**Background**

Schools teach programming to children from eight years with robots that act out a program on the table. A maker of teaching kits needs a small two-wheeled floor robot that draws its path with a felt marker, follows lines and carries models built from 8 mm bricks.

**Goals**

- Draw with a washable marker: barrel 14.6 mm, nose up to 11 mm, full width from 28 mm above the tip. A child puts it in and takes it out by hand. Turning on the spot leaves a dot, and the tip stays within 1 mm of its nominal place.
- Carry 200 g of bricks, centred up to 30 mm above the studs, at 150 mm/s or more.
- Keep driving over paper edges of 1 mm.
- Read lines and colours on the paper, sense obstacles ahead, obey an infrared remote, show simple pictures on its face and coloured signals on top.
- Let a child stop the motors even when the program hangs.
- Run four hours on a charge, taken from 5 V USB-C.

**Constraints**

- 50,000 a year, for indoor use.
- At most 100 mm wide, 105 mm long and 65 mm high without the marker, and 300 g with it.
- Brick interfaces: studs 4.8 mm across and 1.8 mm high at 8 mm pitch on top; pin holes of 4.85 mm, 7.8 mm long, on top and both sides. Each wheel also drives a 4.8 mm cross axle from the robot's side, with at least 0.05 N m.
- For some seconds it bears 110 N down on the studs, 50 N on the face and 50 N on either side. Any key bears 10 N wherever it is pressed.
- School staff can change the battery with a screwdriver.

## Design

Positions are in mm from the floor under the marker, with the face toward -y.

## Drawing and driving

**1. The marker stands on the wheel axis.** Turning on the spot then leaves a dot. With the marker 30 mm behind the axle, a quarter turn would draw an arc of 30 × π/2 = 47 mm.

**2. The motors lie crosswise, before and behind the marker tube.** The obvious place is on the axle. But tube radius 7.9, motor 32 and tyre 7.6 reach 47.5 mm from the centre. A robot of the full 100 mm width then has 2.5 mm left for side pin holes that need 7.8. So each N20 motor sits 18 mm off the axle and drives it through a spur pair, module 0.6, 30 to 30 teeth. One drive is the other turned half a turn about the marker, so both share every piece.

**3. The motor is sized by the cross axle.** Robot and bricks weigh 270 + 200 = 470 g. Speeding up at 0.15 g takes 0.69 N, or 0.69 × 20.3 / 2 = 7 N mm a wheel. The drive gives 65 N mm rated, which leaves 58 for a brick mechanism. At the 90 N mm current limit the teeth carry 90 / 9 = 10 N, about 10 / (4.6 × 0.6 × 0.36) = 10 MPa. Acetal on PA6 bears that: both stand roughly 20 MPa over millions of turns.

**4. Wheel, gear, axle and cross socket are one acetal moulding.** Separate pieces would need a torque joint at each step. It runs in two greased plain bearings, one in the drive carrier and one in the side panel, with 0.3 mm play. The silicone tyre grows from 40 to 40.7 mm on its rim. At 90 rpm that gives 1.5 × π × 40.7 = 192 mm/s.

**5. Two support balls, the rear one sprung.** A single ball lets the robot fall away from it. Two rigid balls with about 0.2 mm of clearance each fail on paper: a 1 mm edge under the front ball would lift the axle (1 - 0.4) / 2 = 0.3 mm, and the tyres lose the floor. The rear ball therefore meets a pad that yields 1.5 mm against 0.42 to 0.62 N. On a flat floor the pad rests on its cage and takes no load off the tyres.

**6. The front ball sets the acceleration.** I assume the robot's own centre of gravity over the axle, 30 mm up. With the bricks it moves 8.5 mm ahead and 54 mm up. The ball is 29 mm ahead, so the robot tips at (29 - 8.5) / 54 = 0.38 g. The ball can't go further forward, because its cup already meets the middle line sensor. The controller has to limit starts and stops to 0.15 g. Braking then leaves 2.0 N on the tyres and needs a grip of 0.69 / 2.0 = 0.35.

**7. Six low ribs guide the marker.** A drafted bore would be loose at one end. The ribs' crests have no draft and stand 14.7 mm across. They hold the barrel over 18 mm, so the tip can move 0.05 + 28 × 0.1 / 18 = 0.21 mm along the travel. At 14.8 mm across it would be 0.1 + 28 × 0.2 / 18 = 0.41 mm, too much on a paper edge. A ledge catches the marker's shoulder when the robot is lifted.

## A child leaning on the studs

**8. The push goes down inside, not round the walls.** Three ribs under the cover span 22 mm between the marker tube and a strut of the deck. The strut stands over the front ball and the tube on the shell's floor. At mid-span the ribs and skin see 110 × 22 / 4 = 605 N mm on 37 mm³, or 16 MPa. The strut's smallest section, 12.0 × 1.6 mm, would see 5.7 MPa under the whole load.

**9. Side panels are backed by the deck.** Fins end within 0.2 mm behind both ends of each panel's flange. A 50 N push 4 mm from the panel's middle gives about 490 N mm at the panel's recess, on 23 mm³: 21 MPa.

## A top without wires

**10. Shell, rim and cover.** The white rim is clamped between orange cover and white shell, which gives two colours without paint. Four screws from below close the case.

**11. The face board is screwed to the deck, not to the cover.** On the cover it would need a ten-way lead to the top. The top comes off free, and the robot can be tested open. The lens (smoked PC, 2.6 mm) is glued into the cover. A silicone boot keeps the range sensor's light from leaking sideways behind it.

**12. Three keys in one moulding.** Each hangs on two springs at least 29.3 mm long, which pass the marker's collar. A cross under the key lands on the switch's body after 1.0 mm, so a hard press doesn't crush the switch. The outer keys lie outside the triangle of wheels and rear ball, so skids under the rear corners catch the robot when one is pressed.

**13. Stopping doesn't depend on the program.** The square key clears a latch that turns off the motor supply and bridge. The power button works through its own toggle chip.

## Making

At 50,000 a year the plastic pieces are injection moulded, which asks for even walls, 0.6° draft and slides for openings in the sides.
- ABS: shell, rim, cover, deck, side panels, keys, light grid.
- PC: lens, rear window, power button, light guides.
- PC-ABS: drive carriers, for true gear centres.
- Acetal: wheels, sensor shroud, ball cage and pad, each with a sliding contact.
- PA6: motor gears.
- Pressed silicone: tyres, port flap, sensor boot.
- Die-cut: PET diffuser and creased cell tray, foam cell pad.
- Others: coiled stainless steel ball spring, four FR4 circuit boards.
- Bought: gear motors with Hall encoders, 10 mm steel balls, 3.7 V 1,500 mAh cell, speaker, switches, connectors, screws, marker.

## Leads

There are seven: two motor leads, three ribbons, the cell's and the speaker's. None crosses a moving joint. Five plug into the main board from the open front. The carriers' fences keep them off the gears.

## Assembly and service

1. Build each drive: carrier, motor, gear, wheel with tyre, side panel.
2. Fit speaker, rear board and port flap in the shell. Lower each drive, push it outward into its window and screw it down.
3. From below, fit floor board, spring, pad, balls, shroud and cage.
4. Plug in the lower leads. Add deck, cell in its tray, main board and face, and test.
5. Lay the cover in the rim and fix lens, keys and light guides to it. Set the rear window with its button. Lower the top 3 mm ahead of its place, push it back over the display, set it down and drive four screws.

To change the cell, take off the top, lift out the rear window, then unplug and unscrew the main board, which lies over it. Pull the tray's flap to lift the cell out. A new cell comes glued into its own tray.

## Check against the brief

The model that follows still lacks one change asked for here, the stiffening under the studs. Its release waits for that.

- Size: met, 88 × 92.6 × 57.3 mm.
- Mass: met by estimate, 270 g; to be weighed.
- Marker tip: met by estimate on flat paper for a 14.6 mm barrel, about 0.5 mm each way with the play of ribs, bearings and rocking. While the front ball stands on a 1 mm edge, tilt alone moves the tip 20 × 0.8 / 29 = 0.55 mm, which makes about 0.9 mm in all. That doesn't yet show 1 mm is kept there: the mouldings' scatter and the tube's place over the axle have to be added. Ribs 14.8 mm across would add 0.41 - 0.21 = 0.2 mm and miss by about 0.1 mm. Thin barrels may still miss and thick ones bind, which needs a trial.
- Marker by hand: an 11 mm nose has 0.2 mm to spare in the tube, and only its weight holds the marker. Children have to try it.
- Speed: met, 192 mm/s at rated torque.
- Payload: met at 0.15 g as to tipping, which starts at 0.38 g; the grip of 0.35 on paper is to be tested, and stops made gentler if it fails.
- Paper edge: to be tested. The pad yields about 0.6 of its 1.5 mm, and the tyres keep about 1.6 N. But with the bricks on, the front ball carries 4.6 × 8.5 / 29 = 1.35 N and needs a push of about 1.35 × 0.75 = 1.0 N to climb the edge.
- Cross axle: met, 0.058 N m while driving.
- Running time: to be tested. 5.55 Wh / 1.3 W = 4.3 h leaves only 7%, and an aged cell will fall short. The controller must therefore dim display and lamps as the cell ages: at 80% capacity the robot may draw 5.55 × 0.8 / 4 = 1.1 W, which has to be measured.
- Brick interfaces, USB-C, sensing, display, signals and stop: provided; functions to be tested.
- 110 N on the studs: missed by estimate. The ribs and strut hold a push that all three ribs share. The outer studs stand 7 mm beside them, where the 2 mm skin is still to be calculated. A rough estimate for the ABS mouldings as a whole reaches 21 MPa, their limit for lasting load, at about 45 N. At 110 N that makes 21 × 110 / 45 = 51 MPa, over the yield of about 40. The moulding that peaks must be found, stiffened and tested, which may cost room inside.
- 50 N on the face: to be tested. The lens sees 11 MPa where it is 2.6 mm thick; the stress in its 1.2 mm window before the range sensor must be worked out. The cover round the lens may reach 21 MPa at 40 N, so 26 MPa at 50 N: under the yield, but it needs stiffening if it stays bent.
- 50 N on a side: to be tested. Pushed right beside the recess, the panel sees 50 × 17.4 × 41.6 / 59 = 613 N mm, or 27 MPa, under ABS's yield of about 40 but above its limit for lasting load. The recess's 1 mm corners raise that, and need a larger radius if the peak passes the yield.
- 10 N on a key: to be tested. The springs are estimated to strain 1.05%, and ABS springs back from 1.2%.
- Battery change: to be tested. It takes eight screws and six plugs, which is the price of a low case. Prying a pouch cell off the deck can pierce it and start a fire, so it is glued into a PET tray that lies loose in the pocket and comes out with it. The main board keeps the tray down with 0.1 mm play. Between cell and board, less the tray's flap, 43.5 - 42.2 - 0.2 = 1.1 mm is free. Tests must show that this lets the cell swell and that the thin tray holds it in a fall.
- Volume: met for the mouldings: at about 30 s a shot, one mould makes 50,000 in some 420 hours. Assembly time remains to be estimated.

One more trade-off: the outer journal runs directly in the ABS panel. It is lightly loaded and greased, but its wear needs a life test.

design.py (build123d, millimetres) builds the pieces and their assembly, and ends with product, the parts list, where each made piece names the folder of its shop programs. Its other words: bodies: what moves as one, the first standing still; joins: how the copies of a body hold; joints: a tree, each at 0 in the pose drawn; loose: taken away before the rest moves; stops: copies that meet at the end of a range; couples: gears, screws, belts and cables; followers: pushed along until they touch; rolls: how it runs on the floor; springs: their two ends; cables: drawn only; order: each copy with the way it comes from, and how far; show: about six seconds of the product at work; slack: loose by nature, but captive; along: threaded on before the wire is fixed; limbs: a latch, tab or flap that bends as part of its piece; yearly: how many are made in a year; spec: the ratings, loads, sizes and flows of such a product; drives: what moves each axis; tools: tool points with their payload. Part 1 of 2:

FILE: design.py
"""Two-wheeled drawing and coding robot. The face looks toward -y; the origin lies on the floor under the marker."""
import math

from build123d import *

# ---- Moulding
DRAFT = 0.6
SLOPE = math.tan(math.radians(DRAFT))
WALL = 2
GAP = 0.1  # between mouldings that lie side by side
LEAD = 0.3  # lead-in chamfers
PLAY = 0.2  # round what floats: wheel ends, balls and pegs
STAKE_D, STAKE_H, PEG_D = 3, 0.7, 1.6  # heat-staked pegs and their heads

# ---- Skin
HALF = 44
FRONT = -44.5
BACK = 44.5
UNDER = 8
TOP = 55.5
BEVEL_DEEP = 6
BEVEL_WIDE = 3.5
BEND_R = 13
CORNER_R = 8.5
EDGE_R = 1.5
COVER_HALF = 38.5
COVER_FOOT = 9.5
COVER_FOOT_R = 3.5
SEAM_Z = TOP - BEVEL_DEEP
SEAM_Y = FRONT + BEVEL_DEEP
BEND_Y = FRONT + BEND_R
BEND_Z = TOP - BEND_R
CORNER_X = HALF - CORNER_R
CORNER_Y = BACK - CORNER_R
COVER_BACK = BACK - (HALF - COVER_HALF)
CEILING = TOP - WALL
FACE_IN = FRONT + WALL
SHELL_WALL = 1.8
FLOOR = UNDER + SHELL_WALL
LEDGE_HALF, LEDGE_DEEP = 37, 3.6  # the rim's ledge under the cover
RIM_IN, TONGUE, LEAN = 40.7, 1.5, 0.1
BRIDGE_FROM, BRIDGE_T = 35.6, 2.6  # ties the rim together in front of the rear window
TOP_RIBS, TOP_RIB_W, TOP_RIB_FOOT = (-5, 0, 5), 1.4, 48  # under the studs
TOP_SHIFT, TOP_LIFT = 3, 0.8  # the top is lowered this far ahead and high, pushed back over the display and set down

# ---- Brick system: Technic pin hole, cross axle and stud
PITCH = 8
STUD_D, STUD_H = 4.8, 1.8
PIN_D, PIN_LONG, PIN_SINK_D, PIN_SINK = 4.85, 7.8, 6.2, 0.8
PIN_BOSS = 7.8
CROSS_D, CROSS_ARM, CROSS_DEEP = 4.8, 1.85, 7.4
CROSS_GRIP = 1.76  # between the ribs that grip an axle's 1.82 arms
PIN_RELIEF = 0.4  # behind the lit holes, for a pin's tip
STUDS = [((i - 1.5) * PITCH, -j * PITCH) for i in range(4) for j in (2, 3)]
LAMP_X = 3 * PITCH
LAMPS = [(s * LAMP_X, j * PITCH) for s in (-1, 1) for j in (-1, 0, 1)]
QUARTERS = [(1, 1), (-1, 1), (-1, -1), (1, -1)]
CORNER_PINS = [(s * 4 * PITCH, t * 4 * PITCH) for s, t in QUARTERS]

# ---- Screws in plastic
PILOT, CLEAR, BOSS = 1.6, 2.3, 4.4
FACE_PILOT, FACE_CLEAR, FACE_BOSS = 1.25, 1.8, 4
CASE_PILOT, CASE_CLEAR = 1.8, 2.5
CASE_AT = 36
CASE_SCREWS = [(s * CASE_AT, t * CASE_AT) for s, t in QUARTERS]
WELL_D, WELL_BORE, WELL_TOP = 7.4, 5.2, 41.5
WELL_SEAT = WELL_TOP - SHELL_WALL

# ---- Marker
BORE_D, COLLAR_Z = 16.5, 47
MARKER_D, CAP_D, CAP_FROM, CAP_TO = 14.6, 14.8, 105, 151.5
NOSE_D, NOSE_FROM, NOSE_TO, TAIL_D, TAIL_TO = 8.2, 7.5, 14, 12.6, 124
TUBE_D, TUBE_FOOT_D, TUBE_SHOULDER_D = 19.2, 13.8, 15.6
GUIDE_D, GUIDE_RIBS, GUIDE_RIB_W = 14.7, 6, 0.4  # low ribs in the tube guide the marker by its barrel
NOSE_WAY_D, CATCH_Z = 11.2, 23  # passes any usual nose; its ledge catches the marker's shoulder when the robot is lifted

# ---- Face
LENS_W, LENS_H, LENS_R, LENS_Z, LENS_PROUD = 60, 29, 6, 29.2, 1.6
LENS_SEAT, LENS_LAP = FRONT + 1, 1
EYE_W, EYE_H, EYE_Z, MARK = 14.4, 3.6, 39.6, 0.3
EYE_T = 1.2  # the lens's thickness before the range sensor, which lies 0.5 behind it
DOT_PITCH, DOT_COLUMNS, DOT_ROWS, DOT_Z = 2.6, 16, 8, 26.9
DOTS = [((i - (DOT_COLUMNS - 1) / 2) * DOT_PITCH, DOT_Z + (j - (DOT_ROWS - 1) / 2) * DOT_PITCH) for i in range(DOT_COLUMNS) for j in range(DOT_ROWS)]
DOT_W, GRID_T, GRID_HALF, GRID_FOOT, GRID_TOP = 1.5, 1.2, 21.8, 16.1, 42.5
GRID_PEGS = [(-24, 23), (24, 23)]
BOOT_W, BOOT_H, BOOT_SQUEEZE, INFRARED_X, DAYLIGHT_X = 14, 3.6, 0.2, 5, 15  # the lens squeezes the boot by 12%
FILM_T, FILM_W, FILM_H = 0.25, 42, 20.4
FACE_BOARD_Y = FACE_IN + 0.5
GRID_FRONT = FACE_BOARD_Y - GRID_T
FACE_HALF, FACE_FOOT, FACE_TOP, FACE_SCREW_X = 27.8, 10.6, 44.6, 24.8
SOUND_AT, SOUND_W = (-9.4, 13), 3  # the microphone's port, and its duct to the underside

# ---- Keys, rear window and ports
KEY_Y, KEY_DEEP, KEY_HALF, KEY_SPLIT, KEY_R, KEY_GAP = 26, 15.4, 24, 10, 4.5, 0.4
KEY_X = (KEY_HALF + KEY_SPLIT) / 2
KEYS = {"square": -KEY_X, "play": 0, "circle": KEY_X}
KEY_FRONT, KEY_BACK = KEY_Y - KEY_DEEP / 2, KEY_Y + KEY_DEEP / 2
KEY_T, SPRING_T, SPRING_W = 2.4, 1.1, 1.8
ANCHOR_FROM, ANCHOR_TO, ANCHOR_Y, ANCHOR_W, ANCHOR_T = 10.6, 19.6, -15, 8, 1.6
SPRING_ROOT = ANCHOR_Y + ANCHOR_W / 2
SPRING_KNEE = 1  # the middle key's springs pass the marker's collar and slant inward from here
KEY_SPRINGS = [(11.5, 6), (15, 15), (18.7, 18.7)]  # x at the anchor and at the key
KEY_PEGS = [(s * 12.8, ANCHOR_Y + t * ANCHOR_W / 4) for s, t in QUARTERS]
KEY_LIPS, KEY_LIP = [(7.6, KEY_BACK), (12.2, KEY_BACK), (18.6, KEY_BACK), (12.2, KEY_FRONT)], 1.3  # under the cover
PLUNGER_W, PLUNGER_T = 5.8, 1.2  # the cross under each key
WINDOW_HALF = 10
WINDOW_FOOT, WINDOW_IN = 43, BACK - 1.9
POWER_D, POWER_Z, POWER_PROUD = 5, 47.6, 2
POWER_GUIDE, POWER_SLEEVE_D, POWER_FLANGE, POWER_NOSE, POWER_GAP = 4.8, 7.6, 1.3, 1, 0.15
POWER_SEAT = BACK - POWER_GUIDE
PORT_X, PORT_W, PORT_H, PORT_SINK = 9, 8.94, 3.26, 1  # USB Type-C receptacles
MOUTH_W, MOUTH_H = 8.34, 2.56  # inside a Type-C receptacle
PORT_RECESS_W, PORT_RECESS_H, TETHER_X, TETHER_D, STOPPER_TIGHT = 13, 7.2, -18, 2, 0.4

# ---- Drives
AXLE_Z = 20
PANEL_W, PANEL_H, PANEL_R = 56.4, 16.4, 4.2
PANEL_Z = AXLE_Z + PITCH / 2
PANEL_PINS = [(i * PITCH, AXLE_Z + j * PITCH) for i in (-3, -1, 0, 1, 3) for j in (0, 1) if (i, j) != (0, 0)]
PANEL_IN = HALF - PIN_LONG
FLANGE_FROM, FLANGE_TO, FLANGE_LAP = 40, 41.8, 2.2
JOURNAL_D, JOURNAL_END = 6.2, 43.7
BEARING_PLAY, STUB_D, STUB_END = 0.3, 5.6, 12.8  # greased plain bearings
TYRE_FROM, TYRE_TO, RIM_R, RIB_W, RIB_H, STRETCH, TREADS = 28, 35.6, 17, 2, 0.8, 0.4, 36
TYRE_X = (TYRE_FROM + TYRE_TO) / 2
MODULE, TEETH, BACKLASH, GEAR_FROM, GEAR_W, WEB = 0.6, 30, 0.12, 19.3, 5.8, 1.6
MOTOR_GEAR_W, HUB_END = 4.6, 1  # its face stays 0.8 from the wheel's drum at full end float; the shaft bottoms in its hub
MOTOR_Y = MODULE * TEETH
MOTOR_X = 16  # face of the gearbox
MOTOR_W, MOTOR_H, GEARBOX, CAN, MOTOR_LONG = 12, 10, 9, 15, 32  # N20 gear motor
SHAFT_D, SHAFT_FLAT, SHAFT_LONG, MOTOR_BOSS, MOTOR_HOLES = 3, 2.5, 10, 4, 9  # N20 gear motor
CRUSH = 0.1  # a side, on the ribs in the motor gear
CARRIER_SIDE, CARRIER_TOP, CARRIER_END, THIN = 11.6, 26.4, 24.6, 1.4
FOOT_Z, FEET = 15, [(11, -7.3), (11, 7.3)]
FENCE_FROM, FENCE_TOP = -6.5, 30  # keeps the leads off the gears
TIE_AT, TIE_END, TIE_SEAT, TIE_EAR_D = (28.6, 14), 38.8, 40, 6.4  # a post of the carrier holds and clocks the side panel
SLOT_FROM, SLOT_HALF = 25, 18.2  # the wheel's opening in the floor
DRIVE_SHIFT = HALF - FLANGE_TO + 0.3  # a drive is lowered this far inboard

# ---- Underside
BALL_D, FRONT_BALL, REAR_BALL = 10, -29, 29
BALL_LIFT, PAD_STROKE = 0.1, 1.5  # each ball's free lift, small because the tyres grow on their rims; the rear one then meets a sprung pad
SEAT_R = BALL_D / 2 + PLAY
DOME_Z = BALL_D + BALL_LIFT - SEAT_R
PAD_D, PAD_SEAT, PAD_TOP, TOWER_ROOF = 6.2, 11.2, 13.6, 16.2  # the pad in its tower
PAD_FLANGE_D, PAD_FLANGE_TOP = 12.4, 9.2  # it rests on the cage, so the spring takes no load off the tyres on a flat floor
PAD_FLAT_X = PAD_FLANGE_D / 2 - 0.6  # a flat on the flange keeps the gate's vestige off the tower's bore
COIL_D, COIL_WIRE, COIL_TURNS, COIL_FREE = 4.2, 0.25, 4, 8  # 0.4 N as fitted, 0.6 N at full lift
CAGE_D, CAGE_FOOT, CAGE_LIP, CAGE_EAR = 13.2, 2.2, 9.2, 9.5
CAGE_SCREWS = [(0, REAR_BALL - CAGE_EAR), (0, REAR_BALL + CAGE_EAR)]
SKID_X, SKID_Y, SKID_FOOT = 29.5, 38.5, 2.5  # they land with the rear ball's stop when a key is pressed
SHROUD_HALF = 27
SHROUD_FRONT, SHROUD_RAKE, SHROUD_BACK, SHROUD_FOOT, SHROUD_SEAT = -41, 1.9, -18, 3.6, 4.4
SHROUD_SCREWS = [(-11, -27.3), (11, -27.3)]
LINE_Y, LINE_PITCH = -37, 10
LINE_SENSORS = [(i * LINE_PITCH, LINE_Y) for i in range(-2, 3)]
COLOUR_AT = (20, -24.5)
SPEAKER_AT, SPEAKER_D, SPEAKER_H, SPEAKER_RIM, SPEAKER_SEAT = (-19, 27), 20, 4, 1.6, FLOOR + 1

# ---- Deck and cell
DECK_Z, DECK_T, DECK_HALF, DECK_FRONT, DECK_BACK = 30.2, 1.6, 26.8, -30.3, 42.2
DECK_TOP = DECK_Z + DECK_T
POCKET_FRONT, ARM_Y, FIN_FROM, FIN_FOOT = 8.7, 29.5, 32.4, 18
STRUT_Y, STRUT_W, STRUT_T, STRUT_FOOT, CROSS_RIB_Y, EDGE_RIB_H = -31.6, 12.4, 2, 12, -23.6, 7.5
WAY_FROM, WAY_TO, WAY_ROOF = 7.5, 21.5, 35.4  # the leads' way, open to the front
EAR_TOP = WELL_TOP + DECK_T
FACE_SCREWS = [(s * FACE_SCREW_X, DECK_Z) for s in (-1, 1)]
CELL_T, CELL_WIDE, CELL_LONG, CELL_Y, CELL_LEAD_Y = 10, 30, 49.5, 25.9, 20
PAD_T, TRAY_T, TRAY_FLAP = 0.2, 0.2, 12  # the cell is glued into a loose tray, whose flap lifts it out

# ---- Boards
BOARD_T, FLOOR_BOARD_T = 1.6, 1
FACE_BOARD_BACK = FACE_BOARD_Y + BOARD_T
MAIN_Z, MAIN_HALF, MAIN_FRONT, MAIN_BACK, MAIN_EAR, MAIN_EAR_Y = 43.5, 32.5, -29.5, 42.4, 26, -36.6
MAIN_TOP = MAIN_Z + BOARD_T
MAIN_SCREWS = [(s * 29.6, t * ARM_Y) for s, t in QUARTERS]
REAR_Z, REAR_HALF, REAR_FRONT, REAR_EDGE = 18, 27, 26.5, 42.2
REAR_TOP = REAR_Z + BOARD_T
REAR_SCREWS = [(-24, 39), (24, 39)]
PORT_Z = REAR_TOP + PORT_H / 2
FLOOR_BOARD_Z = 5.4  # the line sensors' faces lie 3.7 above the paper
FLOOR_BOARD_TOP = FLOOR_BOARD_Z + FLOOR_BOARD_T
# The switches have silicone buttons: they close about half-way, and the rest of the stroke takes up the scatter of the stops.
SWITCH_W, SWITCH_H, SWITCH_BODY, SWITCH_BUTTON, SWITCH_TRAVEL = 6.2, 4.3, 2.8, 3, 0.9
SIDE_SWITCH_W, SIDE_SWITCH_DEEP, SIDE_SWITCH_REACH, SIDE_SWITCH_TRAVEL = 4.5, 3, 2.5, 0.5
SIDE_SWITCH_AXIS = POWER_Z - MAIN_TOP
SIDE_SWITCH_Y = POWER_SEAT - POWER_FLANGE - POWER_NOSE - POWER_GAP - SIDE_SWITCH_REACH
SIDE_SWITCH_PEGS = [(-1.5, 0), (1.5, 0)]
POWER_STROKE = POWER_GAP + SIDE_SWITCH_TRAVEL
POWER_STOP = POWER_SEAT - POWER_FLANGE - POWER_STROKE  # the main board's edge, on which the button's flange lands

# ---- Connectors: ways, pitch; the socket's width, thickness and depth; the plug's width, thickness and length
SH10 = (10, 1, 12, 2.9, 4.25, 11, 2.8, 5)  # JST SH
SH2 = (2, 1, 4, 2.9, 4.25, 3, 2.8, 5)  # JST SH
ZH6 = (6, 1.5, 12, 3.7, 6, 10.5, 3.4, 5)  # JST ZH
PH3 = (3, 2, 9.9, 5.5, 6, 7.8, 4.5, 6.85)  # JST PH
PLUG_PROUD = 2
LEAD_X, LEAD_Z, MOTOR_MOUTH, RIBBON_X = 14.5, 28.2, 14.3, 12.5
MAIN_MOTOR_MOUTH, MAIN_RIBBON_MOUTH, MAIN_UNDER_MOUTH = MAIN_FRONT + 0.2, -15, MAIN_FRONT + 0.8  # all five look toward the open front
FLOOR_SOCKET_AT, REAR_SOCKET_AT, SPEAKER_SOCKET_AT = (14, -32.8), (5.5, 29.5), (-23.8, 32)
FACE_MOUTH, CELL_MOUTH = (-RIBBON_X, DOT_Z + 4 * DOT_PITCH), (MAIN_HALF - 0.8, CELL_LEAD_Y)

FACING = Plane.XZ  # x across, y up, z out of the face
SIDEWAYS = Plane.YZ  # x along the robot, y up, z out of its left side


# ---------------------------------------------------------------- features that many pieces share
def oblong(x0, x1, y0, y1, r=0.0):
    with BuildSketch() as outline:
        with Locations(((x0 + x1) / 2, (y0 + y1) / 2)):
            RectangleRounded(abs(x1 - x0), abs(y1 - y0), r) if r else Rectangle(abs(x1 - x0), abs(y1 - y0))
    return outline.sketch


def patch(x, y, w, h, r=0.0):
    return oblong(x - w / 2, x + w / 2, y - h / 2, y + h / 2, r)


def stadium(x, y, w, h):
    with BuildSketch() as outline:
        with Locations((x, y)):
            SlotOverall(max(w, h), min(w, h), rotation=90 * (h > w))
    return outline.sketch


def polygon(*corners):
    with BuildSketch() as outline:
        with BuildLine():
            Polyline(*corners, close=True)
        make_face()
    face = outline.sketch.face()
    return face if face.normal_at().Z > 0 else -face


def prism(outline, start, end, plane=Plane.XY, draft=0.0, mode=Mode.ADD):
    """Extrudes an outline between two heights over a plane; with draft it narrows from start to end."""
    with BuildPart() as plain:
        extrude(outline, amount=abs(end - start), dir=(0, 0, 1), taper=draft)
    add(plane.offset(start) * (plain.part if end > start else plain.part.mirror(Plane.XY)), mode=mode)


def turned(profile, places=((0, 0),), plane=Plane.XY, mode=Mode.ADD):
    """Revolves a profile of (radius, height) about the plane's normal, at each place."""
    with BuildPart() as plain:
        revolve(Plane.XZ * polygon(*profile), Axis.Z)
    add([plane * Pos(*place) * plain.part for place in places], mode=mode)


def post(d, start, end, places=((0, 0),), plane=Plane.XY, draft=True, mode=Mode.ADD):
    """Round posts or cored holes, d across at start."""
    turned([(0, start), (d / 2, start), (d / 2 - draft * SLOPE * abs(end - start), end), (0, end)], places, plane, mode)


def hole(d, start, end, places=((0, 0),), plane=Plane.XY, lead=0.0):
    """Plain holes, with a lead-in at start."""
    mouth = [(d / 2 + lead, start), (d / 2, start + math.copysign(lead, end - start))] if lead else [(d / 2, start)]
    turned([(0, start), *mouth, (d / 2, end), (0, end)], places, plane, Mode.SUBTRACT)


def pilot(d, start, end, places, plane=Plane.XY):
    """Cored holes for screws that form their own thread, d across at half depth."""
    taper = SLOPE * abs(end - start) / 2
    turned([(0, start), (d / 2 + LEAD, start), (d / 2 + taper, start + math.copysign(LEAD, end - start)), (d / 2 - taper, end), (0, end)], places, plane, Mode.SUBTRACT)


def pegs(start, end, places, plane=Plane.XY, staked=True):
    """Pegs through another piece. As moulded they are longer; a hot tool then forms that length into a head."""
    head = STAKE_D if staked else PEG_D
    post(PEG_D, start, end, places, plane, draft=False)
    post(head, end, end + math.copysign(STAKE_H * (STAKE_D / head) ** 2, end - start), places, plane, draft=False)


def bearing(d, start, waist, end):
    """A plain bearing on the axle, d across where its two core pins meet; the journal enters at start."""
    first, last = (d / 2 + SLOPE * abs(x - waist) for x in (start, end))
    turned([(0, start), (first + LEAD, start), (first, start + math.copysign(LEAD, end - start)), (d / 2, waist), (last, end), (0, end)], [(0, AXLE_Z)], SIDEWAYS, Mode.SUBTRACT)


def pin_holes(face, places, plane=Plane.XY):
    """Technic pin holes, counterbored at both ends; their core pins meet half-way."""
    back, bore, sink = face - PIN_LONG, PIN_D / 2 + SLOPE * (PIN_LONG / 2 - PIN_SINK), PIN_SINK_D / 2
    turned([(0, face), (sink + 0.03, face), (sink, face - PIN_SINK), (bore, face - PIN_SINK), (PIN_D / 2, face - PIN_LONG / 2),
            (bore, back + PIN_SINK), (sink, back + PIN_SINK), (sink + 0.03, back), (0, back)], places, plane, Mode.SUBTRACT)


def side_view(depth, back=BACK, foot=0.0):
    """The skin seen from the side, depth under its surface: face, bend and top."""
    with BuildSketch() as outline:
        add(oblong(FRONT + depth, back, foot, TOP - depth))
        fillet(outline.vertices().group_by(Axis.X)[0].sort_by(Axis.Y)[-1], BEND_R - depth)
    return outline.sketch


def top_view(depth, front):
    """The skin seen from above, depth under its sides and back."""
    with BuildSketch() as outline:
        add(oblong(depth - HALF, HALF - depth, front, BACK - depth))
        fillet(outline.vertices().group_by(Axis.Y)[-1], CORNER_R - depth)
    return outline.sketch


def front_view(half, foot, r, top=BEND_Z):
    """An outline of the face with its lower corners rounded."""
    with BuildSketch() as outline:
        add(oblong(-half, half, foot, top))
        fillet(outline.vertices().group_by(Axis.Y)[0], r)
    return outline.sketch


def behind_frame(gap=0.0):
    """The room inside the rim's frame round the face, seen from above."""
    half = [(RIM_IN - gap, FRONT + LEDGE_DEEP + gap), (HALF - SHELL_WALL - GAP - gap, SEAM_Y), (HALF - SHELL_WALL - GAP - gap, SEAM_Y + 1)]
    return polygon(*half, *[(-x, y) for x, y in reversed(half)])


def gear_outline(phase):
    """Involute spur gear, 20 degrees; phase is the first tooth's angle from +x, in pitches."""
    pitch_r = MODULE * TEETH / 2
    base_r, root_r, tip_r = pitch_r * math.cos(math.radians(20)), pitch_r - 1.25 * MODULE, pitch_r + MODULE
    involute = lambda r: math.tan(a := math.acos(min(base_r / r, 1))) - a
    half = lambda r: (math.pi * MODULE - BACKLASH) / (4 * pitch_r) + involute(pitch_r) - involute(r)
    at = lambda r, a: (r * math.cos(a), r * math.sin(a))
    step = 2 * math.pi / TEETH
    with BuildSketch() as outline:
        with BuildLine():
            for k in range(TEETH):
                mid = (k + phase) * step
                for side in (-1, 1):
                    Line(at(root_r, mid + side * half(root_r)), at(base_r, mid + side * half(base_r)))
                    ThreePointArc(*[at(r, mid + side * half(r)) for r in (base_r, pitch_r, tip_r)])
                Line(at(tip_r, mid - half(tip_r)), at(tip_r, mid + half(tip_r)))
                Line(at(root_r, mid + half(root_r)), at(root_r, mid + step - half(root_r)))
        make_face()
    return outline.sketch


def both_drives(places):
    return [(s * x, s * y) for s in (1, -1) for x, y in places]


# ---------------------------------------------------------------- the case
def make_cover(staked=True):
    inside, edge = -FACE_IN, [(0, COVER_HALF - LEAN), (WALL, COVER_HALF)]
    with BuildPart() as cover:
        # face, bend and top; the edges lean in for draft
        loft([FACING.offset(-FRONT - depth) * front_view(half, COVER_FOOT, COVER_FOOT_R) for depth, half in edge], ruled=True)
        section = polygon(*[(half, TOP - depth) for depth, half in edge], *[(-half, TOP - depth) for depth, half in reversed(edge)])
        revolve(FACING.offset(-BEND_Y) * section, Axis((0, BEND_Y, BEND_Z), (1, 0, 0)), 90)
        loft([Plane.XY.offset(TOP - depth) * top_view(HALF - half, BEND_Y) for depth, half in edge], ruled=True)
        # studs
        post(STUD_D, TOP, TOP + STUD_H, STUDS, draft=False)
        fillet(cover.edges().group_by(Axis.Z)[-1], 0.25)
        # ribs from the marker's collar to the bend
        with BuildPart():
            for x in TOP_RIBS:
                prism(oblong(x - TOP_RIB_W / 2, x + TOP_RIB_W / 2, FRONT, 1 - BORE_D / 2), CEILING + 0.3, TOP_RIB_FOOT, draft=DRAFT)
            prism(side_view(WALL - 0.2), -HALF, HALF, SIDEWAYS, mode=Mode.INTERSECT)
        # bosses for pins, marker and case screws
        post(PIN_BOSS + 0.2, CEILING + 0.5, TOP - PIN_LONG, CORNER_PINS)
        for side in (-1, 1):
            prism(stadium(side * LAMP_X, 0, PIN_BOSS + 0.2, 2 * PITCH + PIN_BOSS + 0.2), CEILING, TOP - PIN_LONG, draft=DRAFT)
        post(BORE_D + 3.2, CEILING, COLLAR_Z)
        post(BOSS + 0.2, CEILING - 0.3, EAR_TOP, CASE_SCREWS[2:])
        post(BOSS + 0.2, CEILING, EAR_TOP, CASE_SCREWS[:2])
        pilot(CASE_PILOT, EAR_TOP, CEILING - 1.5, CASE_SCREWS)
        pin_holes(TOP, CORNER_PINS + LAMPS)
        post(BORE_D, TOP, COLLAR_Z, mode=Mode.SUBTRACT)
        # opening and pegs for the keys
        prism(patch(0, KEY_Y, 2 * KEY_HALF + KEY_GAP, KEY_DEEP + KEY_GAP, KEY_R + KEY_GAP / 2), CEILING, TOP, mode=Mode.SUBTRACT)
        pegs(CEILING, CEILING - ANCHOR_T, KEY_PEGS, staked=staked)
        # rebate and opening for the lens
        prism(patch(0, LENS_Z, LENS_W + 2 * GAP, LENS_H + 2 * GAP, LENS_R + GAP), -LENS_SEAT, -FRONT, FACING, mode=Mode.SUBTRACT)
        prism(patch(0, LENS_Z - LENS_LAP / 4, LENS_W - 2 * LENS_LAP, LENS_H - 1.5 * LENS_LAP, LENS_R - LENS_LAP / 2), inside - 1, -FRONT, FACING, mode=Mode.SUBTRACT)
        # the walls of the microphone's duct
        (x, z), foot = SOUND_AT, FLOOR + GAP
        prism(oblong(x - SOUND_W / 2 - 1, x + SOUND_W / 2 + 1, foot, z + 2), inside, GAP - FACE_BOARD_Y, FACING)
        prism(oblong(x - SOUND_W / 2, x + SOUND_W / 2, foot, z + 1), inside, GAP - FACE_BOARD_Y, FACING, mode=Mode.SUBTRACT)
    return cover.part


def make_rim():
    lip, flat, wall_in = COVER_HALF + GAP, HALF - BEVEL_WIDE, HALF - SHELL_WALL - GAP
    # (x, depth under the skin): flat, bevel, seam, tongue inside the shell's wall, ledge under the cover
    section = [(lip + LEAN, 0), (flat, 0), (HALF, BEVEL_DEEP), (wall_in, BEVEL_DEEP), (wall_in - LEAN, BEVEL_DEEP + TONGUE), (RIM_IN + LEAD, BEVEL_DEEP + TONGUE),
               (RIM_IN, LEDGE_DEEP), (LEDGE_HALF, LEDGE_DEEP), (LEDGE_HALF + LEAN, WALL), (lip, WALL)]
    beside = polygon(*[(x, TOP - depth) for x, depth in section])
    behind = polygon(*[(x + BACK - HALF, TOP - depth) for x, depth in section])
    sill = COVER_FOOT - GAP
    with BuildPart() as rim:
        # one side: bend, top, rear corner and back
        revolve(FACING.offset(-BEND_Y) * beside, Axis((0, BEND_Y, BEND_Z), (1, 0, 0)), 90)
        prism(beside, -CORNER_Y, -BEND_Y, FACING)
        revolve(FACING.offset(-CORNER_Y) * beside, Axis((CORNER_X, CORNER_Y, 0), (0, 0, 1)), 90)
        prism(behind, 0, CORNER_X, SIDEWAYS)
        mirror(about=Plane.YZ)
        # the frame round the face
        with BuildPart():
            loft([FACING.offset(-FRONT) * front_view(flat, UNDER, COVER_FOOT_R + COVER_FOOT - UNDER), FACING.offset(-SEAM_Y) * front_view(HALF, UNDER, EDGE_R)], ruled=True)
            for half, r, start, end in ((lip, COVER_FOOT_R + GAP, 0, WALL), (LEDGE_HALF, 1, WALL, LEDGE_DEEP)):
                loft([FACING.offset(-FRONT - depth) * front_view(half + lean, sill, r, TOP) for depth, lean in ((start, LEAN), (end, 0))], ruled=True, mode=Mode.SUBTRACT)
            prism(behind_frame(), UNDER, BEND_Z, mode=Mode.SUBTRACT)
        prism(patch(SOUND_AT[0], FACE_IN + 1, SOUND_W, 2), UNDER, COVER_FOOT, mode=Mode.SUBTRACT)  # the microphone's opening in the sill
        # notch for the rear window, and a bridge in front of it that stays clear of the cover
        notch, under = WINDOW_HALF + GAP, CEILING - 0.3
        half = [(notch, BRIDGE_FROM), (notch + 8, COVER_BACK - 1), (notch + 8, BACK - BEVEL_WIDE + 0.7)]
        prism(polygon(*half, *[(-x, y) for x, y in reversed(half)]), under, under - BRIDGE_T, draft=DRAFT)
        prism(oblong(-notch, notch, COVER_BACK, BACK), WINDOW_FOOT, TOP, mode=Mode.SUBTRACT)
        prism(oblong(-notch, notch, BRIDGE_FROM, COVER_BACK), under, TOP, mode=Mode.SUBTRACT)
        hole(BOSS + 0.6, BEND_Z + 1, CEILING, CASE_SCREWS)  # clears the cover's bosses
    return rim.part


def shell_room():
    with BuildPart() as room:
        prism(top_view(SHELL_WALL, FRONT - 6), SEAM_Z, FLOOR, draft=DRAFT)
        fillet(room.edges().group_by(Axis.Z)[0], 0.9)
    return room.part


def make_shell():
    with BuildPart() as shell:
        prism(top_view(0, SEAM_Y), UNDER, SEAM_Z)
        fillet(shell.edges().group_by(Axis.Z)[0].filter_by(lambda e: e.center().Y > SEAM_Y + 1), EDGE_R)
        prism(side_view(BEVEL_DEEP), -HALF, HALF, SIDEWAYS, mode=Mode.INTERSECT)
        add(shell_room(), mode=Mode.SUBTRACT)
        prism(behind_frame(GAP), UNDER, FLOOR)
        # windows for the side panels, notch for the rear window
        prism(patch(0, PANEL_Z, PANEL_W + 2 * GAP, PANEL_H + 2 * GAP, PANEL_R + GAP), -HALF, HALF, SIDEWAYS, mode=Mode.SUBTRACT)
        prism(oblong(-WINDOW_HALF - GAP, WINDOW_HALF + GAP, WINDOW_FOOT, TOP), -BACK, 3 - BACK, FACING, mode=Mode.SUBTRACT)
        # Type-C openings, recesses for the plugs' bodies and the flap's tether
        for side in (-1, 1):
            prism(stadium(side * PORT_X, PORT_Z, PORT_W + 0.4, PORT_H + 0.4), -BACK, 3 - BACK, FACING, mode=Mode.SUBTRACT)
        prism(patch(PORT_X, PORT_Z, PORT_RECESS_W, PORT_RECESS_H, 2), -BACK, PORT_SINK - BACK, FACING, mode=Mode.SUBTRACT)
        prism(flap_outline(0), -BACK, PORT_SINK - BACK, FACING, mode=Mode.SUBTRACT)
        hole(TETHER_D, -BACK, 3 - BACK, [(TETHER_X, PORT_Z)], FACING)
        # wells for the case screws
        post(WELL_D, FLOOR, WELL_TOP, CASE_SCREWS)
        post(WELL_BORE, UNDER, WELL_SEAT, CASE_SCREWS, mode=Mode.SUBTRACT)
        hole(CASE_CLEAR, WELL_SEAT, WELL_TOP, CASE_SCREWS)
        # a dome over the front ball with a seat for the deck's strut, and a tower for the rear one's pad and spring
        with BuildPart():
            with Locations((0, FRONT_BALL, DOME_Z)):
                Sphere(SEAT_R + SHELL_WALL)
            split(bisect_by=Plane.XY.offset(UNDER + 1))
        prism(patch(0, STRUT_Y, STRUT_W, STRUT_T), FLOOR, STRUT_FOOT)
        with Locations((0, FRONT_BALL, DOME_Z)):
            Sphere(SEAT_R, mode=Mode.SUBTRACT)
        tower, bore, skirt, stop, roof = [(0, REAR_BALL)], PAD_D / 2 + GAP, PAD_FLANGE_D / 2 + GAP, PAD_FLANGE_TOP + PAD_STROKE, TOWER_ROOF + THIN
        turned([(0, FLOOR), (skirt + WEB, FLOOR), (skirt + WEB - 0.05, stop + 1), (bore + WEB, stop + 3.8), (bore + WEB - 0.05, roof), (0, roof)], tower)
        turned([(0, UNDER), (skirt + 0.04, UNDER), (skirt, stop), (skirt - 1, stop), (bore + 0.03, stop + 2.2), (bore, TOWER_ROOF - 1), (COIL_D / 2 + 0.4, TOWER_ROOF - 0.8),
                (COIL_D / 2 + GAP, TOWER_ROOF), (0, TOWER_ROOF)], tower, mode=Mode.SUBTRACT)
        # skids under the rear corners
        for s in (-1, 1):
            loft([Plane.XY.offset(UNDER) * patch(s * SKID_X, SKID_Y - 1.5, 2, 11, 0.6), Plane.XY.offset(SKID_FOOT) * patch(s * SKID_X, SKID_Y, 1.6, 2.6, 0.6)], ruled=True)
        # seat and grille of the speaker
        rim_r = SPEAKER_D / 2 + GAP
        turned([(rim_r - SPEAKER_RIM - GAP, FLOOR), (rim_r + WEB, FLOOR), (rim_r + WEB, SPEAKER_SEAT + 1.2), (rim_r + 0.2, SPEAKER_SEAT + 1.2), (rim_r, SPEAKER_SEAT + 1),
                (rim_r, SPEAKER_SEAT), (rim_r - SPEAKER_RIM - GAP, SPEAKER_SEAT)], [SPEAKER_AT])
        for step, long in ((-2, 9), (-1, 14), (0, 15.5), (1, 14), (2, 9)):
            prism(stadium(SPEAKER_AT[0] + 3 * step, SPEAKER_AT[1], 1.6, long), UNDER, FLOOR, mode=Mode.SUBTRACT)
        # bosses for carriers, rear board, ball cage and shroud
        for places, top in ((both_drives(FEET), FOOT_Z), (REAR_SCREWS, REAR_Z)):
            post(BOSS + 0.1, FLOOR, top, places)
            pilot(PILOT, top, FLOOR, places)
        post(BOSS, UNDER, FLOOR_BOARD_TOP, SHROUD_SCREWS)
        for places, start in ((CAGE_SCREWS, UNDER), (SHROUD_SCREWS, FLOOR_BOARD_TOP)):
            post(BOSS, FLOOR, UNDER + 5, places)
            pilot(PILOT, start, UNDER + 5, places)
        prism(patch(0, REAR_EDGE - 0.5, WEB, 2.6), FLOOR, REAR_Z, draft=DRAFT)  # rest under the ports
        # openings for wheels, marker tube and the floor board's socket; guides and stop of each carrier
        for s in (-1, 1):
            prism(oblong(s * SLOT_FROM, s * (TYRE_TO + 1), -SLOT_HALF, SLOT_HALF, 2), UNDER, FLOOR, mode=Mode.SUBTRACT)
            stop = MOTOR_X + WEB
            prism(oblong(s * stop, s * (stop + WEB), s * (MOTOR_Y / 2 - 2.5), s * (MOTOR_Y / 2 + 2.5)), FLOOR, FLOOR + 2.5)
            for y in (-CARRIER_SIDE - GAP - WEB / 2, MOTOR_Y + CARRIER_SIDE + GAP + WEB / 2):
                prism(patch(s * (MOTOR_X + 4), s * y, 6, WEB), FLOOR, FLOOR + 2)
        hole(TUBE_FOOT_D + 2 * GAP, FLOOR, UNDER, lead=0.5)
        prism(patch(*FLOOR_SOCKET_AT, SH10[2] + 2.2, SH10[3] + 1.5, 0.8), UNDER, FLOOR, mode=Mode.SUBTRACT)
    return shell.part


def make_side_panel():
    face, block = (0, PANEL_Z), PIN_BOSS + 0.2
    with BuildPart() as panel:
        prism(patch(*face, PANEL_W, PANEL_H, PANEL_R), FLANGE_TO, HALF, SIDEWAYS)
        chamfer(panel.edges().group_by(Axis.X)[-1], LEAD)
        # flange, recess and bosses behind the face
        prism(patch(*face, PANEL_W + 2 * FLANGE_LAP, PANEL_H + 2 * FLANGE_LAP, WALL), FLANGE_FROM, FLANGE_TO, SIDEWAYS)
        for s in (-1, 1):
            prism(patch(s * 2 * PITCH, PANEL_Z, PITCH - 0.2, PANEL_H - 3, 1), FLANGE_FROM, HALF - SHELL_WALL, SIDEWAYS, DRAFT, Mode.SUBTRACT)
            prism(stadium(s * 3 * PITCH, PANEL_Z, block, PITCH + block), FLANGE_FROM, PANEL_IN, SIDEWAYS, DRAFT)
        prism(patch(*face, 2 * PITCH + block, PITCH + block, block / 2), FLANGE_FROM, PANEL_IN, SIDEWAYS, DRAFT)
        post(JOURNAL_D + 3.2, FLANGE_FROM, PANEL_IN, [(0, AXLE_Z)], SIDEWAYS)
        post(2.8, PANEL_IN, HALF - SHELL_WALL, [(-PITCH / 2, PANEL_Z), (PITCH / 2, PANEL_Z)], SIDEWAYS, mode=Mode.SUBTRACT)
        # an ear that takes the carrier's post and its screw
        post(TIE_EAR_D, FLANGE_TO, TIE_END - 1, [TIE_AT], SIDEWAYS)
        hole(BOSS - 0.3, TIE_END - 1, TIE_END, [TIE_AT], SIDEWAYS, LEAD)
        hole(CLEAR, TIE_END, TIE_SEAT, [TIE_AT], SIDEWAYS)
        hole(4.1, TIE_SEAT, FLANGE_TO, [TIE_AT], SIDEWAYS)
        pin_holes(HALF, PANEL_PINS, SIDEWAYS)
        bearing(JOURNAL_D + BEARING_PLAY, PANEL_IN, HALF - PIN_LONG / 2, HALF)
    return panel.part


def make_lens():
    outside = LENS_PROUD - FRONT
    with BuildPart() as lens:
        prism(patch(0, LENS_Z, LENS_W, LENS_H, LENS_R), -LENS_SEAT, outside, FACING)
        fillet(lens.edges().group_by(Axis.Y)[0], LENS_PROUD - 0.1)
        prism(stadium(0, EYE_Z, EYE_W, EYE_H), EYE_T - LENS_SEAT, outside, FACING, mode=Mode.SUBTRACT)  # thin window for the range sensor
    return lens.part


def make_rear_window():
    lip, flat = COVER_BACK + GAP, BACK - BEVEL_WIDE
    with BuildPart() as window:
        prism(polygon((lip, TOP), (flat, TOP), (BACK, SEAM_Z), (BACK, WINDOW_FOOT), (WINDOW_IN, WINDOW_FOOT), (WINDOW_IN, SEAM_Z + 0.2), (flat - 0.6, CEILING + GAP), (lip, CEILING + GAP)),
              -WINDOW_HALF, WINDOW_HALF, SIDEWAYS)
        for s in (-1, 1):  # wings behind the shell's wall, under the rim's tongue
            prism(oblong(s * (WINDOW_HALF - 2), s * (WINDOW_HALF + 2), MAIN_TOP + 0.3, SEAM_Z - TONGUE - GAP), -WINDOW_IN, 1.2 - WINDOW_IN, FACING)
        post(POWER_SLEEVE_D, -WINDOW_IN - 1, -POWER_SEAT, [(0, POWER_Z)], FACING)  # guides the power button
        bore = POWER_D / 2 + GAP
        turned([(0, -POWER_SEAT), (bore + LEAD, -POWER_SEAT), (bore + 0.04, -POWER_SEAT - LEAD), (bore, -BACK), (0, -BACK)], [(0, POWER_Z)], FACING, Mode.SUBTRACT)
    return window.part


def make_power_button():
    axis, back = [(0, POWER_Z)], POWER_FLANGE - POWER_SEAT
    with BuildPart() as button:
        post(POWER_D + 0.05, -POWER_SEAT, -BACK - POWER_PROUD, axis, FACING)
        fillet(button.edges().group_by(Axis.Y)[-1], 0.5)
        # the flange reaches down past the main board's edge, which stops it; the nose bears on the switch
        prism(oblong(-POWER_SLEEVE_D / 2, POWER_SLEEVE_D / 2, MAIN_Z, POWER_Z + POWER_D / 2 + GAP, 0.5), -POWER_SEAT, back, FACING)
        post(1.3, back, back + POWER_NOSE, axis, FACING)
        post(1.2, back, -WINDOW_IN - 0.6, [(-1.3, POWER_Z), (1.3, POWER_Z)], FACING, mode=Mode.SUBTRACT)  # cored
    return button.part


def make_key_strip():
    under, half_gap = TOP - KEY_T, KEY_GAP / 2
    with BuildPart() as keys:
        prism(patch(0, KEY_Y, 2 * KEY_HALF, KEY_DEEP, KEY_R), under, TOP)
        for x in (-KEY_SPLIT, KEY_SPLIT):  # the gaps open downward, which gives the mould a stout blade
            prism(polygon((x - half_gap, TOP), (x + half_gap, TOP), (x + half_gap, TOP - 0.5), (x + 1.2, under), (x - 1.2, under), (x - half_gap, TOP - 0.5)),
                  -KEY_FRONT, -KEY_FRONT - KEY_DEEP, FACING, mode=Mode.SUBTRACT)
        # square, triangle and circle that a finger can feel
        with BuildSketch(Plane.XY.offset(TOP)) as marks:
            with Locations((KEYS["square"], KEY_Y)):
                RectangleRounded(6, 6, 1.2)
                RectangleRounded(5, 5, 0.7, mode=Mode.SUBTRACT)
            with Locations((KEYS["circle"], KEY_Y)):
                Circle(3.4)
                Circle(2.9, mode=Mode.SUBTRACT)
            with Locations((KEYS["play"], KEY_Y)):
                RegularPolygon(5.6, 3, rotation=180)
            fillet(marks.vertices().filter_by(lambda v: abs(v.X) < KEY_SPLIT), 0.9)
        extrude(amount=-MARK, mode=Mode.SUBTRACT)
        # two anchors ahead of the marker's collar, and two springs to each key, long enough for a press on its front edge
        for s in (-1, 1):
            prism(oblong(s * ANCHOR_FROM, s * ANCHOR_TO, SPRING_ROOT - ANCHOR_W, SPRING_ROOT), CEILING - ANCHOR_T, CEILING)
            for root, tip in KEY_SPRINGS:
                line = [(s * root, SPRING_ROOT), (s * root, SPRING_KNEE), (s * tip, KEY_FRONT), (s * tip, KEY_FRONT + 2)]
                prism(polygon(*[(x - SPRING_W / 2, y) for x, y in line], *[(x + SPRING_W / 2, y) for x, y in reversed(line)]), CEILING - SPRING_T, CEILING)
        hole(PEG_D + PLAY, CEILING, CEILING - ANCHOR_T, KEY_PEGS, lead=0.2)
        # lips under the cover: a key that is pressed at one edge hinges on those of the other
        for s in (-1, 1):
            for x, y in KEY_LIPS:
                prism(patch(s * x, y, SPRING_W, 2 * KEY_LIP), CEILING - SPRING_T, CEILING)
            prism(patch(s * KEY_HALF, KEY_Y, 2 * KEY_LIP, 2 * SPRING_W), CEILING - SPRING_T, CEILING)
        # the middle of a cross bears on each switch's button; its four ends land on the switch's body at the end of the stroke
        for x in KEYS.values():
            for w, h in ((PLUNGER_W, PLUNGER_T), (PLUNGER_T, PLUNGER_W)):
                prism(patch(x, KEY_Y, w, h), under, MAIN_TOP + SWITCH_BODY + GAP + SWITCH_TRAVEL, draft=DRAFT)
        hole(SWITCH_BUTTON + 0.6, MAIN_TOP, MAIN_TOP + SWITCH_H + GAP, [(x, KEY_Y) for x in KEYS.values()])
    return keys.part


def make_light_guide():
    roof, foot = TOP - PIN_LONG, MAIN_TOP + 0.3
    boss = PIN_BOSS + 0.2 - 2 * SLOPE * (CEILING - roof)
    with BuildPart() as guide:
        prism(stadium(0, 0, boss + 2.2, 2 * PITCH + boss + 2.2), foot, roof + 1.2)
        prism(stadium(0, 0, boss + GAP, 2 * PITCH + boss + GAP), roof, roof + 1.2, mode=Mode.SUBTRACT)  # glued over the cover's boss
        for y in (-PITCH, 0, PITCH):
            prism(patch(0, y, boss - 0.6, PITCH - 1.2, 2.8), foot, roof - PIN_RELIEF - 1, mode=Mode.SUBTRACT)  # a chamber for each lamp
            hole(PIN_SINK_D, roof, roof - PIN_RELIEF, [(0, y)])
    return guide.part


def flap_outline(gap):
    return oblong(TETHER_X - 3 + gap, PORT_RECESS_W / 2 - PORT_X - gap, PORT_Z - PORT_RECESS_H / 2 + gap, PORT_Z + PORT_RECESS_H / 2 - gap, 2 - gap)


def make_port_flap():
    seat, inside = PORT_SINK - BACK, SHELL_WALL + SLOPE * (SEAM_Z - PORT_Z) + 0.05 - BACK
    with BuildPart() as flap:
        prism(flap_outline(2 * GAP), -BACK, seat, FACING)
        prism(stadium(-PORT_X, PORT_Z, MOUTH_W + STOPPER_TIGHT, MOUTH_H + STOPPER_TIGHT), seat, seat + 1, FACING)  # stopper, squeezed in the Type-C mouth
        chamfer(flap.edges().group_by(Axis.Y)[0], LEAD)
        turned([(0, seat), (TETHER_D / 2, seat), (TETHER_D / 2, inside), (TETHER_D / 2 + 0.4, inside), (TETHER_D / 2 + 0.4, inside + 0.4), (0.6, inside + 2.2), (0, inside + 2.2)], [(TETHER_X, PORT_Z)], FACING)
        prism(patch(PORT_RECESS_W / 2 - PORT_X, PORT_Z, 2, 3.6, 0.6), -BACK, seat, FACING, mode=Mode.SUBTRACT)  # room for a finger nail
    return flap.part

# ---------------------------------------------------------------- inside: deck, face and underside
def make_deck():
    tube, guide, foot, nose = TUBE_D / 2, GUIDE_D / 2, TUBE_FOOT_D / 2, NOSE_WAY_D / 2
    with BuildPart() as deck:
        prism(oblong(-DECK_HALF, DECK_HALF, DECK_FRONT, DECK_BACK), DECK_Z, DECK_TOP)
        # cell pocket, whose walls also carry the main board; edge ribs
        prism(oblong(-DECK_HALF, DECK_HALF, POCKET_FRONT, POCKET_FRONT + THIN), DECK_TOP, MAIN_Z, draft=DRAFT)
        for s in (-1, 1):
            prism(oblong(s * (DECK_HALF - THIN), s * DECK_HALF, POCKET_FRONT, DECK_BACK), DECK_TOP, MAIN_Z, draft=DRAFT)
            prism(oblong(s * (DECK_HALF - THIN), s * DECK_HALF, DECK_FRONT, POCKET_FRONT + THIN), DECK_TOP, DECK_TOP + EDGE_RIB_H, draft=DRAFT)
            prism(oblong(s * (DECK_HALF - 2.6), s * DECK_HALF, DECK_FRONT, CROSS_RIB_Y + WEB / 2), DECK_TOP, DECK_TOP + EDGE_RIB_H, draft=DRAFT)
            # a rib and a boss for the face board
            prism(oblong(s * (FACE_SCREW_X - WEB / 2), s * (FACE_SCREW_X + WEB / 2), FACE_BOARD_BACK, DECK_FRONT + 1), DECK_Z, DECK_TOP + EDGE_RIB_H, draft=DRAFT)
        post(FACE_BOSS, -FACE_BOARD_BACK, -FACE_BOARD_BACK - 6.5, FACE_SCREWS, FACING, draft=False)
        pilot(FACE_PILOT, -FACE_BOARD_BACK, -FACE_BOARD_BACK - 4.5, FACE_SCREWS, FACING)
        # the cross rib bridges the leads' way
        prism(oblong(THIN / 2 - DECK_HALF, DECK_HALF - THIN / 2, CROSS_RIB_Y - WEB / 2, CROSS_RIB_Y + WEB / 2), DECK_TOP, DECK_TOP + EDGE_RIB_H, draft=DRAFT)
        prism(oblong(WAY_FROM, WAY_TO, DECK_FRONT - 2, POCKET_FRONT, 1), DECK_Z, WAY_ROOF, draft=DRAFT, mode=Mode.SUBTRACT)
        # a strut takes a push on the studs from the cover's ribs down to the front ball
        prism(oblong(-STRUT_W / 2, STRUT_W / 2, STRUT_Y - STRUT_T / 2, DECK_FRONT), DECK_Z, DECK_TOP)
        for start, end in ((DECK_Z, STRUT_FOOT), (DECK_TOP, TOP_RIB_FOOT)):
            prism(patch(0, STRUT_Y, STRUT_W, STRUT_T), start, end, draft=DRAFT)
        prism(polygon((CELL_LEAD_Y - 3, DECK_TOP + 2), (CELL_LEAD_Y + 3, DECK_TOP + 2), (CELL_LEAD_Y + 3.4, MAIN_Z), (CELL_LEAD_Y - 3.4, MAIN_Z)), DECK_HALF - 2, DECK_HALF + 1, SIDEWAYS, mode=Mode.SUBTRACT)
        # four arms: a boss for the main board, a fin that keys the side panel, an ear under the case screw
        for s, t in QUARTERS:
            prism(oblong(s * (DECK_HALF - 1), s * (FIN_FROM + 0.5), t * (ARM_Y - 0.8), t * (ARM_Y + 0.8)), DECK_Z, EAR_TOP, draft=DRAFT)
            prism(oblong(s * FIN_FROM, s * (FLANGE_FROM + 0.05), t * (ARM_Y - 1), t * (ARM_Y + 1)), EAR_TOP, FIN_FOOT, draft=DRAFT)
            prism(polygon((s * (FLANGE_FROM - 1.2), FIN_FOOT), (s * FLANGE_FROM, FIN_FOOT), (s * FLANGE_FROM, FIN_FOOT + 2.4)), -t * (ARM_Y - 2), -t * (ARM_Y + 2), FACING, mode=Mode.SUBTRACT)
            prism(oblong(s * (CASE_AT - 3.3), s * (CASE_AT + 3.3), t * ARM_Y, t * CASE_AT), WELL_TOP, EAR_TOP)
        post(6.6, WELL_TOP, EAR_TOP, CASE_SCREWS, draft=False)
        hole(CASE_CLEAR, WELL_TOP, EAR_TOP, CASE_SCREWS, lead=LEAD)
        post(BOSS + 0.2, DECK_Z, MAIN_Z, MAIN_SCREWS)
        pilot(PILOT, MAIN_Z, MAIN_Z - 6, MAIN_SCREWS)
        post(2, DECK_Z, MAIN_Z - 7, MAIN_SCREWS, mode=Mode.SUBTRACT)
        # marker tube: it stands on the floor and carries the cover's collar
        top, shoulder, ledge = COLLAR_Z, TUBE_SHOULDER_D / 2, nose + SLOPE * (CATCH_Z - UNDER)
        turned([(0, UNDER), (foot - LEAD, UNDER), (foot, UNDER + LEAD), (foot, FLOOR), (shoulder, FLOOR), (shoulder + 0.1, 19.5), (tube - 0.1, 24.5), (tube, DECK_Z), (tube, DECK_TOP), (tube - 0.17, top), (0, top)])
        bore = guide + GAP / 2
        turned([(0, UNDER), (nose, UNDER), (ledge, CATCH_Z), (bore, CATCH_Z + bore - ledge), (bore + SLOPE * (top - CATCH_Z - 2), top), (0, top)], mode=Mode.SUBTRACT)
        # the ribs' flanks have draft, their narrow crests have none: they keep the marker upright
        with BuildPart(mode=Mode.PRIVATE) as rib:
            half, flare = GUIDE_RIB_W / 2, SLOPE * (top - CATCH_Z)
            prism(polygon((-half - flare, CATCH_Z), (half + flare, CATCH_Z), (half, top), (-half, top)), guide, BORE_D / 2, SIDEWAYS)
        with PolarLocations(0, GUIDE_RIBS, 90):
            add(rib.part)
        turned([(0, top - 1.2), (guide - GAP, top - 1.2), (BORE_D / 2, top), (0, top)], mode=Mode.SUBTRACT)
    return deck.part


def make_light_grid(staked=True):
    front, back = -GRID_FRONT, -FACE_BOARD_Y
    with BuildPart() as grid:
        prism(oblong(-GRID_HALF, GRID_HALF, GRID_FOOT, GRID_TOP, 1), back, front, FACING, DRAFT)
        for x, z in GRID_PEGS:
            prism(patch(x - math.copysign(1, x), z, 6, 4, 1), back, front, FACING)
        pegs(back, back - BOARD_T, GRID_PEGS, FACING, staked)
        prism(stadium(0, EYE_Z, BOOT_W + 0.1, BOOT_H + 0.1), front, back, FACING, DRAFT, Mode.SUBTRACT)
        for s in (-1, 1):  # chambers of the two light sensors
            prism(patch(s * (DAYLIGHT_X - 0.5), EYE_Z, 12, BOOT_H - 0.2, 0.8), front, back, FACING, DRAFT, Mode.SUBTRACT)
        with BuildPart(mode=Mode.PRIVATE) as cell:
            prism(patch(0, 0, DOT_W, DOT_W), front, back, FACING, DRAFT)
        add([Pos(x, 0, z) * cell.part for x, z in DOTS], mode=Mode.SUBTRACT)
    return grid.part


def make_diffuser():
    with BuildPart() as film:
        prism(patch(0, 0, FILM_W, FILM_H, 0.5), 0, FILM_T)
    return film.part


def make_sensor_boot():
    back = -FACE_BOARD_Y
    with BuildPart() as boot:
        prism(stadium(0, EYE_Z, BOOT_W, BOOT_H), back, BOOT_SQUEEZE - LENS_SEAT, FACING)
        prism(patch(0, EYE_Z, 4.6, 2.5), back, back + 1.05, FACING, mode=Mode.SUBTRACT)  # sits over the range sensor
        hole(1.9, back, -FRONT, [(-1.45, EYE_Z), (1.45, EYE_Z)], FACING)
        hole(2.4, back, -FRONT, [(-INFRARED_X, EYE_Z), (INFRARED_X, EYE_Z)], FACING)
    return boot.part


def ball_cup(y, top):
    """A ring whose lip keeps a ball in."""
    post(CAGE_D, top, CAGE_FOOT, [(0, y)])
    turned([(CAGE_D / 2 - 1, CAGE_FOOT), (CAGE_D / 2, CAGE_FOOT), (CAGE_D / 2, CAGE_FOOT + 1)], [(0, y)], mode=Mode.SUBTRACT)
    middle = BALL_D / 2
    turned([(0, CAGE_FOOT), (CAGE_LIP / 2, CAGE_FOOT), (CAGE_LIP / 2, CAGE_FOOT + 0.5), (SEAT_R - 0.1, middle - 1.1), (SEAT_R, middle), (SEAT_R + 0.04, top), (0, top)], [(0, y)], mode=Mode.SUBTRACT)


def make_sensor_shroud():  # raked back under the face
    tray, rake = SHROUD_FOOT + 1.2, FLOOR_BOARD_Z - GAP
    with BuildPart() as shroud:
        prism(oblong(-SHROUD_HALF, SHROUD_HALF, SHROUD_FRONT, SHROUD_BACK, 2.5), UNDER, SHROUD_FOOT, draft=DRAFT)
        fillet(shroud.edges().group_by(Axis.Z)[0], 1)
        prism(polygon((SHROUD_FRONT, rake), (SHROUD_FRONT, SHROUD_FOOT), (SHROUD_FRONT + SHROUD_RAKE, SHROUD_FOOT)), -SHROUD_HALF, SHROUD_HALF, SIDEWAYS, mode=Mode.SUBTRACT)
        for front, depth in ((SHROUD_FRONT + THIN, FLOOR_BOARD_Z), (SHROUD_FRONT + THIN + 0.8, tray)):
            prism(oblong(THIN - SHROUD_HALF, SHROUD_HALF - THIN, front, SHROUD_BACK - THIN, 1.1), UNDER, depth, draft=DRAFT, mode=Mode.SUBTRACT)
        for x, y in LINE_SENSORS[1:]:  # baffles, which also carry the board
            prism(oblong(x - LINE_PITCH / 2 - 0.5, x - LINE_PITCH / 2 + 0.5, SHROUD_FRONT + 2, y + 4), tray, FLOOR_BOARD_Z)
        post(6.8, SHROUD_SEAT - WEB, FLOOR_BOARD_Z, SHROUD_SCREWS, draft=False)
        hole(4.4, CAGE_FOOT, SHROUD_SEAT, SHROUD_SCREWS)
        hole(CLEAR, SHROUD_SEAT, FLOOR_BOARD_Z, SHROUD_SCREWS)
        ball_cup(FRONT_BALL, FLOOR_BOARD_Z)
        for x, y in LINE_SENSORS:
            prism(patch(x, y, 5.4, 3.5, 0.6), CAGE_FOOT, FLOOR_BOARD_Z, mode=Mode.SUBTRACT)
        prism(patch(*COLOUR_AT, 7.5, 5, 1), SHROUD_FOOT, tray, mode=Mode.SUBTRACT)
    return shroud.part


def make_ball_cage():
    with BuildPart() as cage:
        prism(stadium(0, REAR_BALL, 5.6, 2 * CAGE_EAR + 5.6), UNDER - WEB, UNDER)
        ball_cup(REAR_BALL, UNDER)
        hole(CLEAR, UNDER - WEB, UNDER, CAGE_SCREWS)
    return cage.part


def make_ball_pad():
    r, flange, cup = PAD_D / 2, PAD_FLANGE_D / 2, COIL_D / 2 + GAP
    with BuildPart() as pad:
        turned([(0, UNDER), (flange, UNDER), (flange, PAD_FLANGE_TOP), (flange - 1.2, PAD_FLANGE_TOP), (r, PAD_SEAT), (r, PAD_TOP - 0.1), (r - 0.1, PAD_TOP),
                (cup + 0.05, PAD_TOP), (cup, PAD_SEAT), (0, PAD_SEAT)])
        with Locations((0, 0, DOME_Z)):
            Sphere(SEAT_R, mode=Mode.SUBTRACT)
        prism(oblong(PAD_FLAT_X, flange, -flange, flange), UNDER, PAD_FLANGE_TOP, mode=Mode.SUBTRACT)
    return pad.part


def make_ball_spring():
    with BuildPart() as spring:
        post(COIL_D, 0, TOWER_ROOF - PAD_SEAT, draft=False)
        hole(COIL_D - 2 * COIL_WIRE, 0, TOWER_ROOF - PAD_SEAT)
    return spring.part


def make_cell_pad():
    with BuildPart() as pad:
        prism(patch(0, 0, CELL_LONG - 9.5, CELL_WIDE - 6, 2), 0, PAD_T)
    return pad.part


def make_cell_tray():
    """A creased sheet that deck, shell and main board enclose; its flap lies over the cell."""
    front, back, top, half = POCKET_FRONT + THIN + GAP, DECK_BACK + PLAY, MAIN_Z - GAP, DECK_HALF - THIN - GAP
    floor, under = DECK_TOP + TRAY_T, top - TRAY_T
    with BuildPart() as tray:
        prism(polygon((front, DECK_TOP), (back, DECK_TOP), (back, top), (back - TRAY_T, top), (back - TRAY_T, floor), (front + TRAY_T, floor),
                      (front + TRAY_T, under), (front + TRAY_FLAP, under), (front + TRAY_FLAP, top), (front, top)), -half, half, SIDEWAYS)
    return tray.part
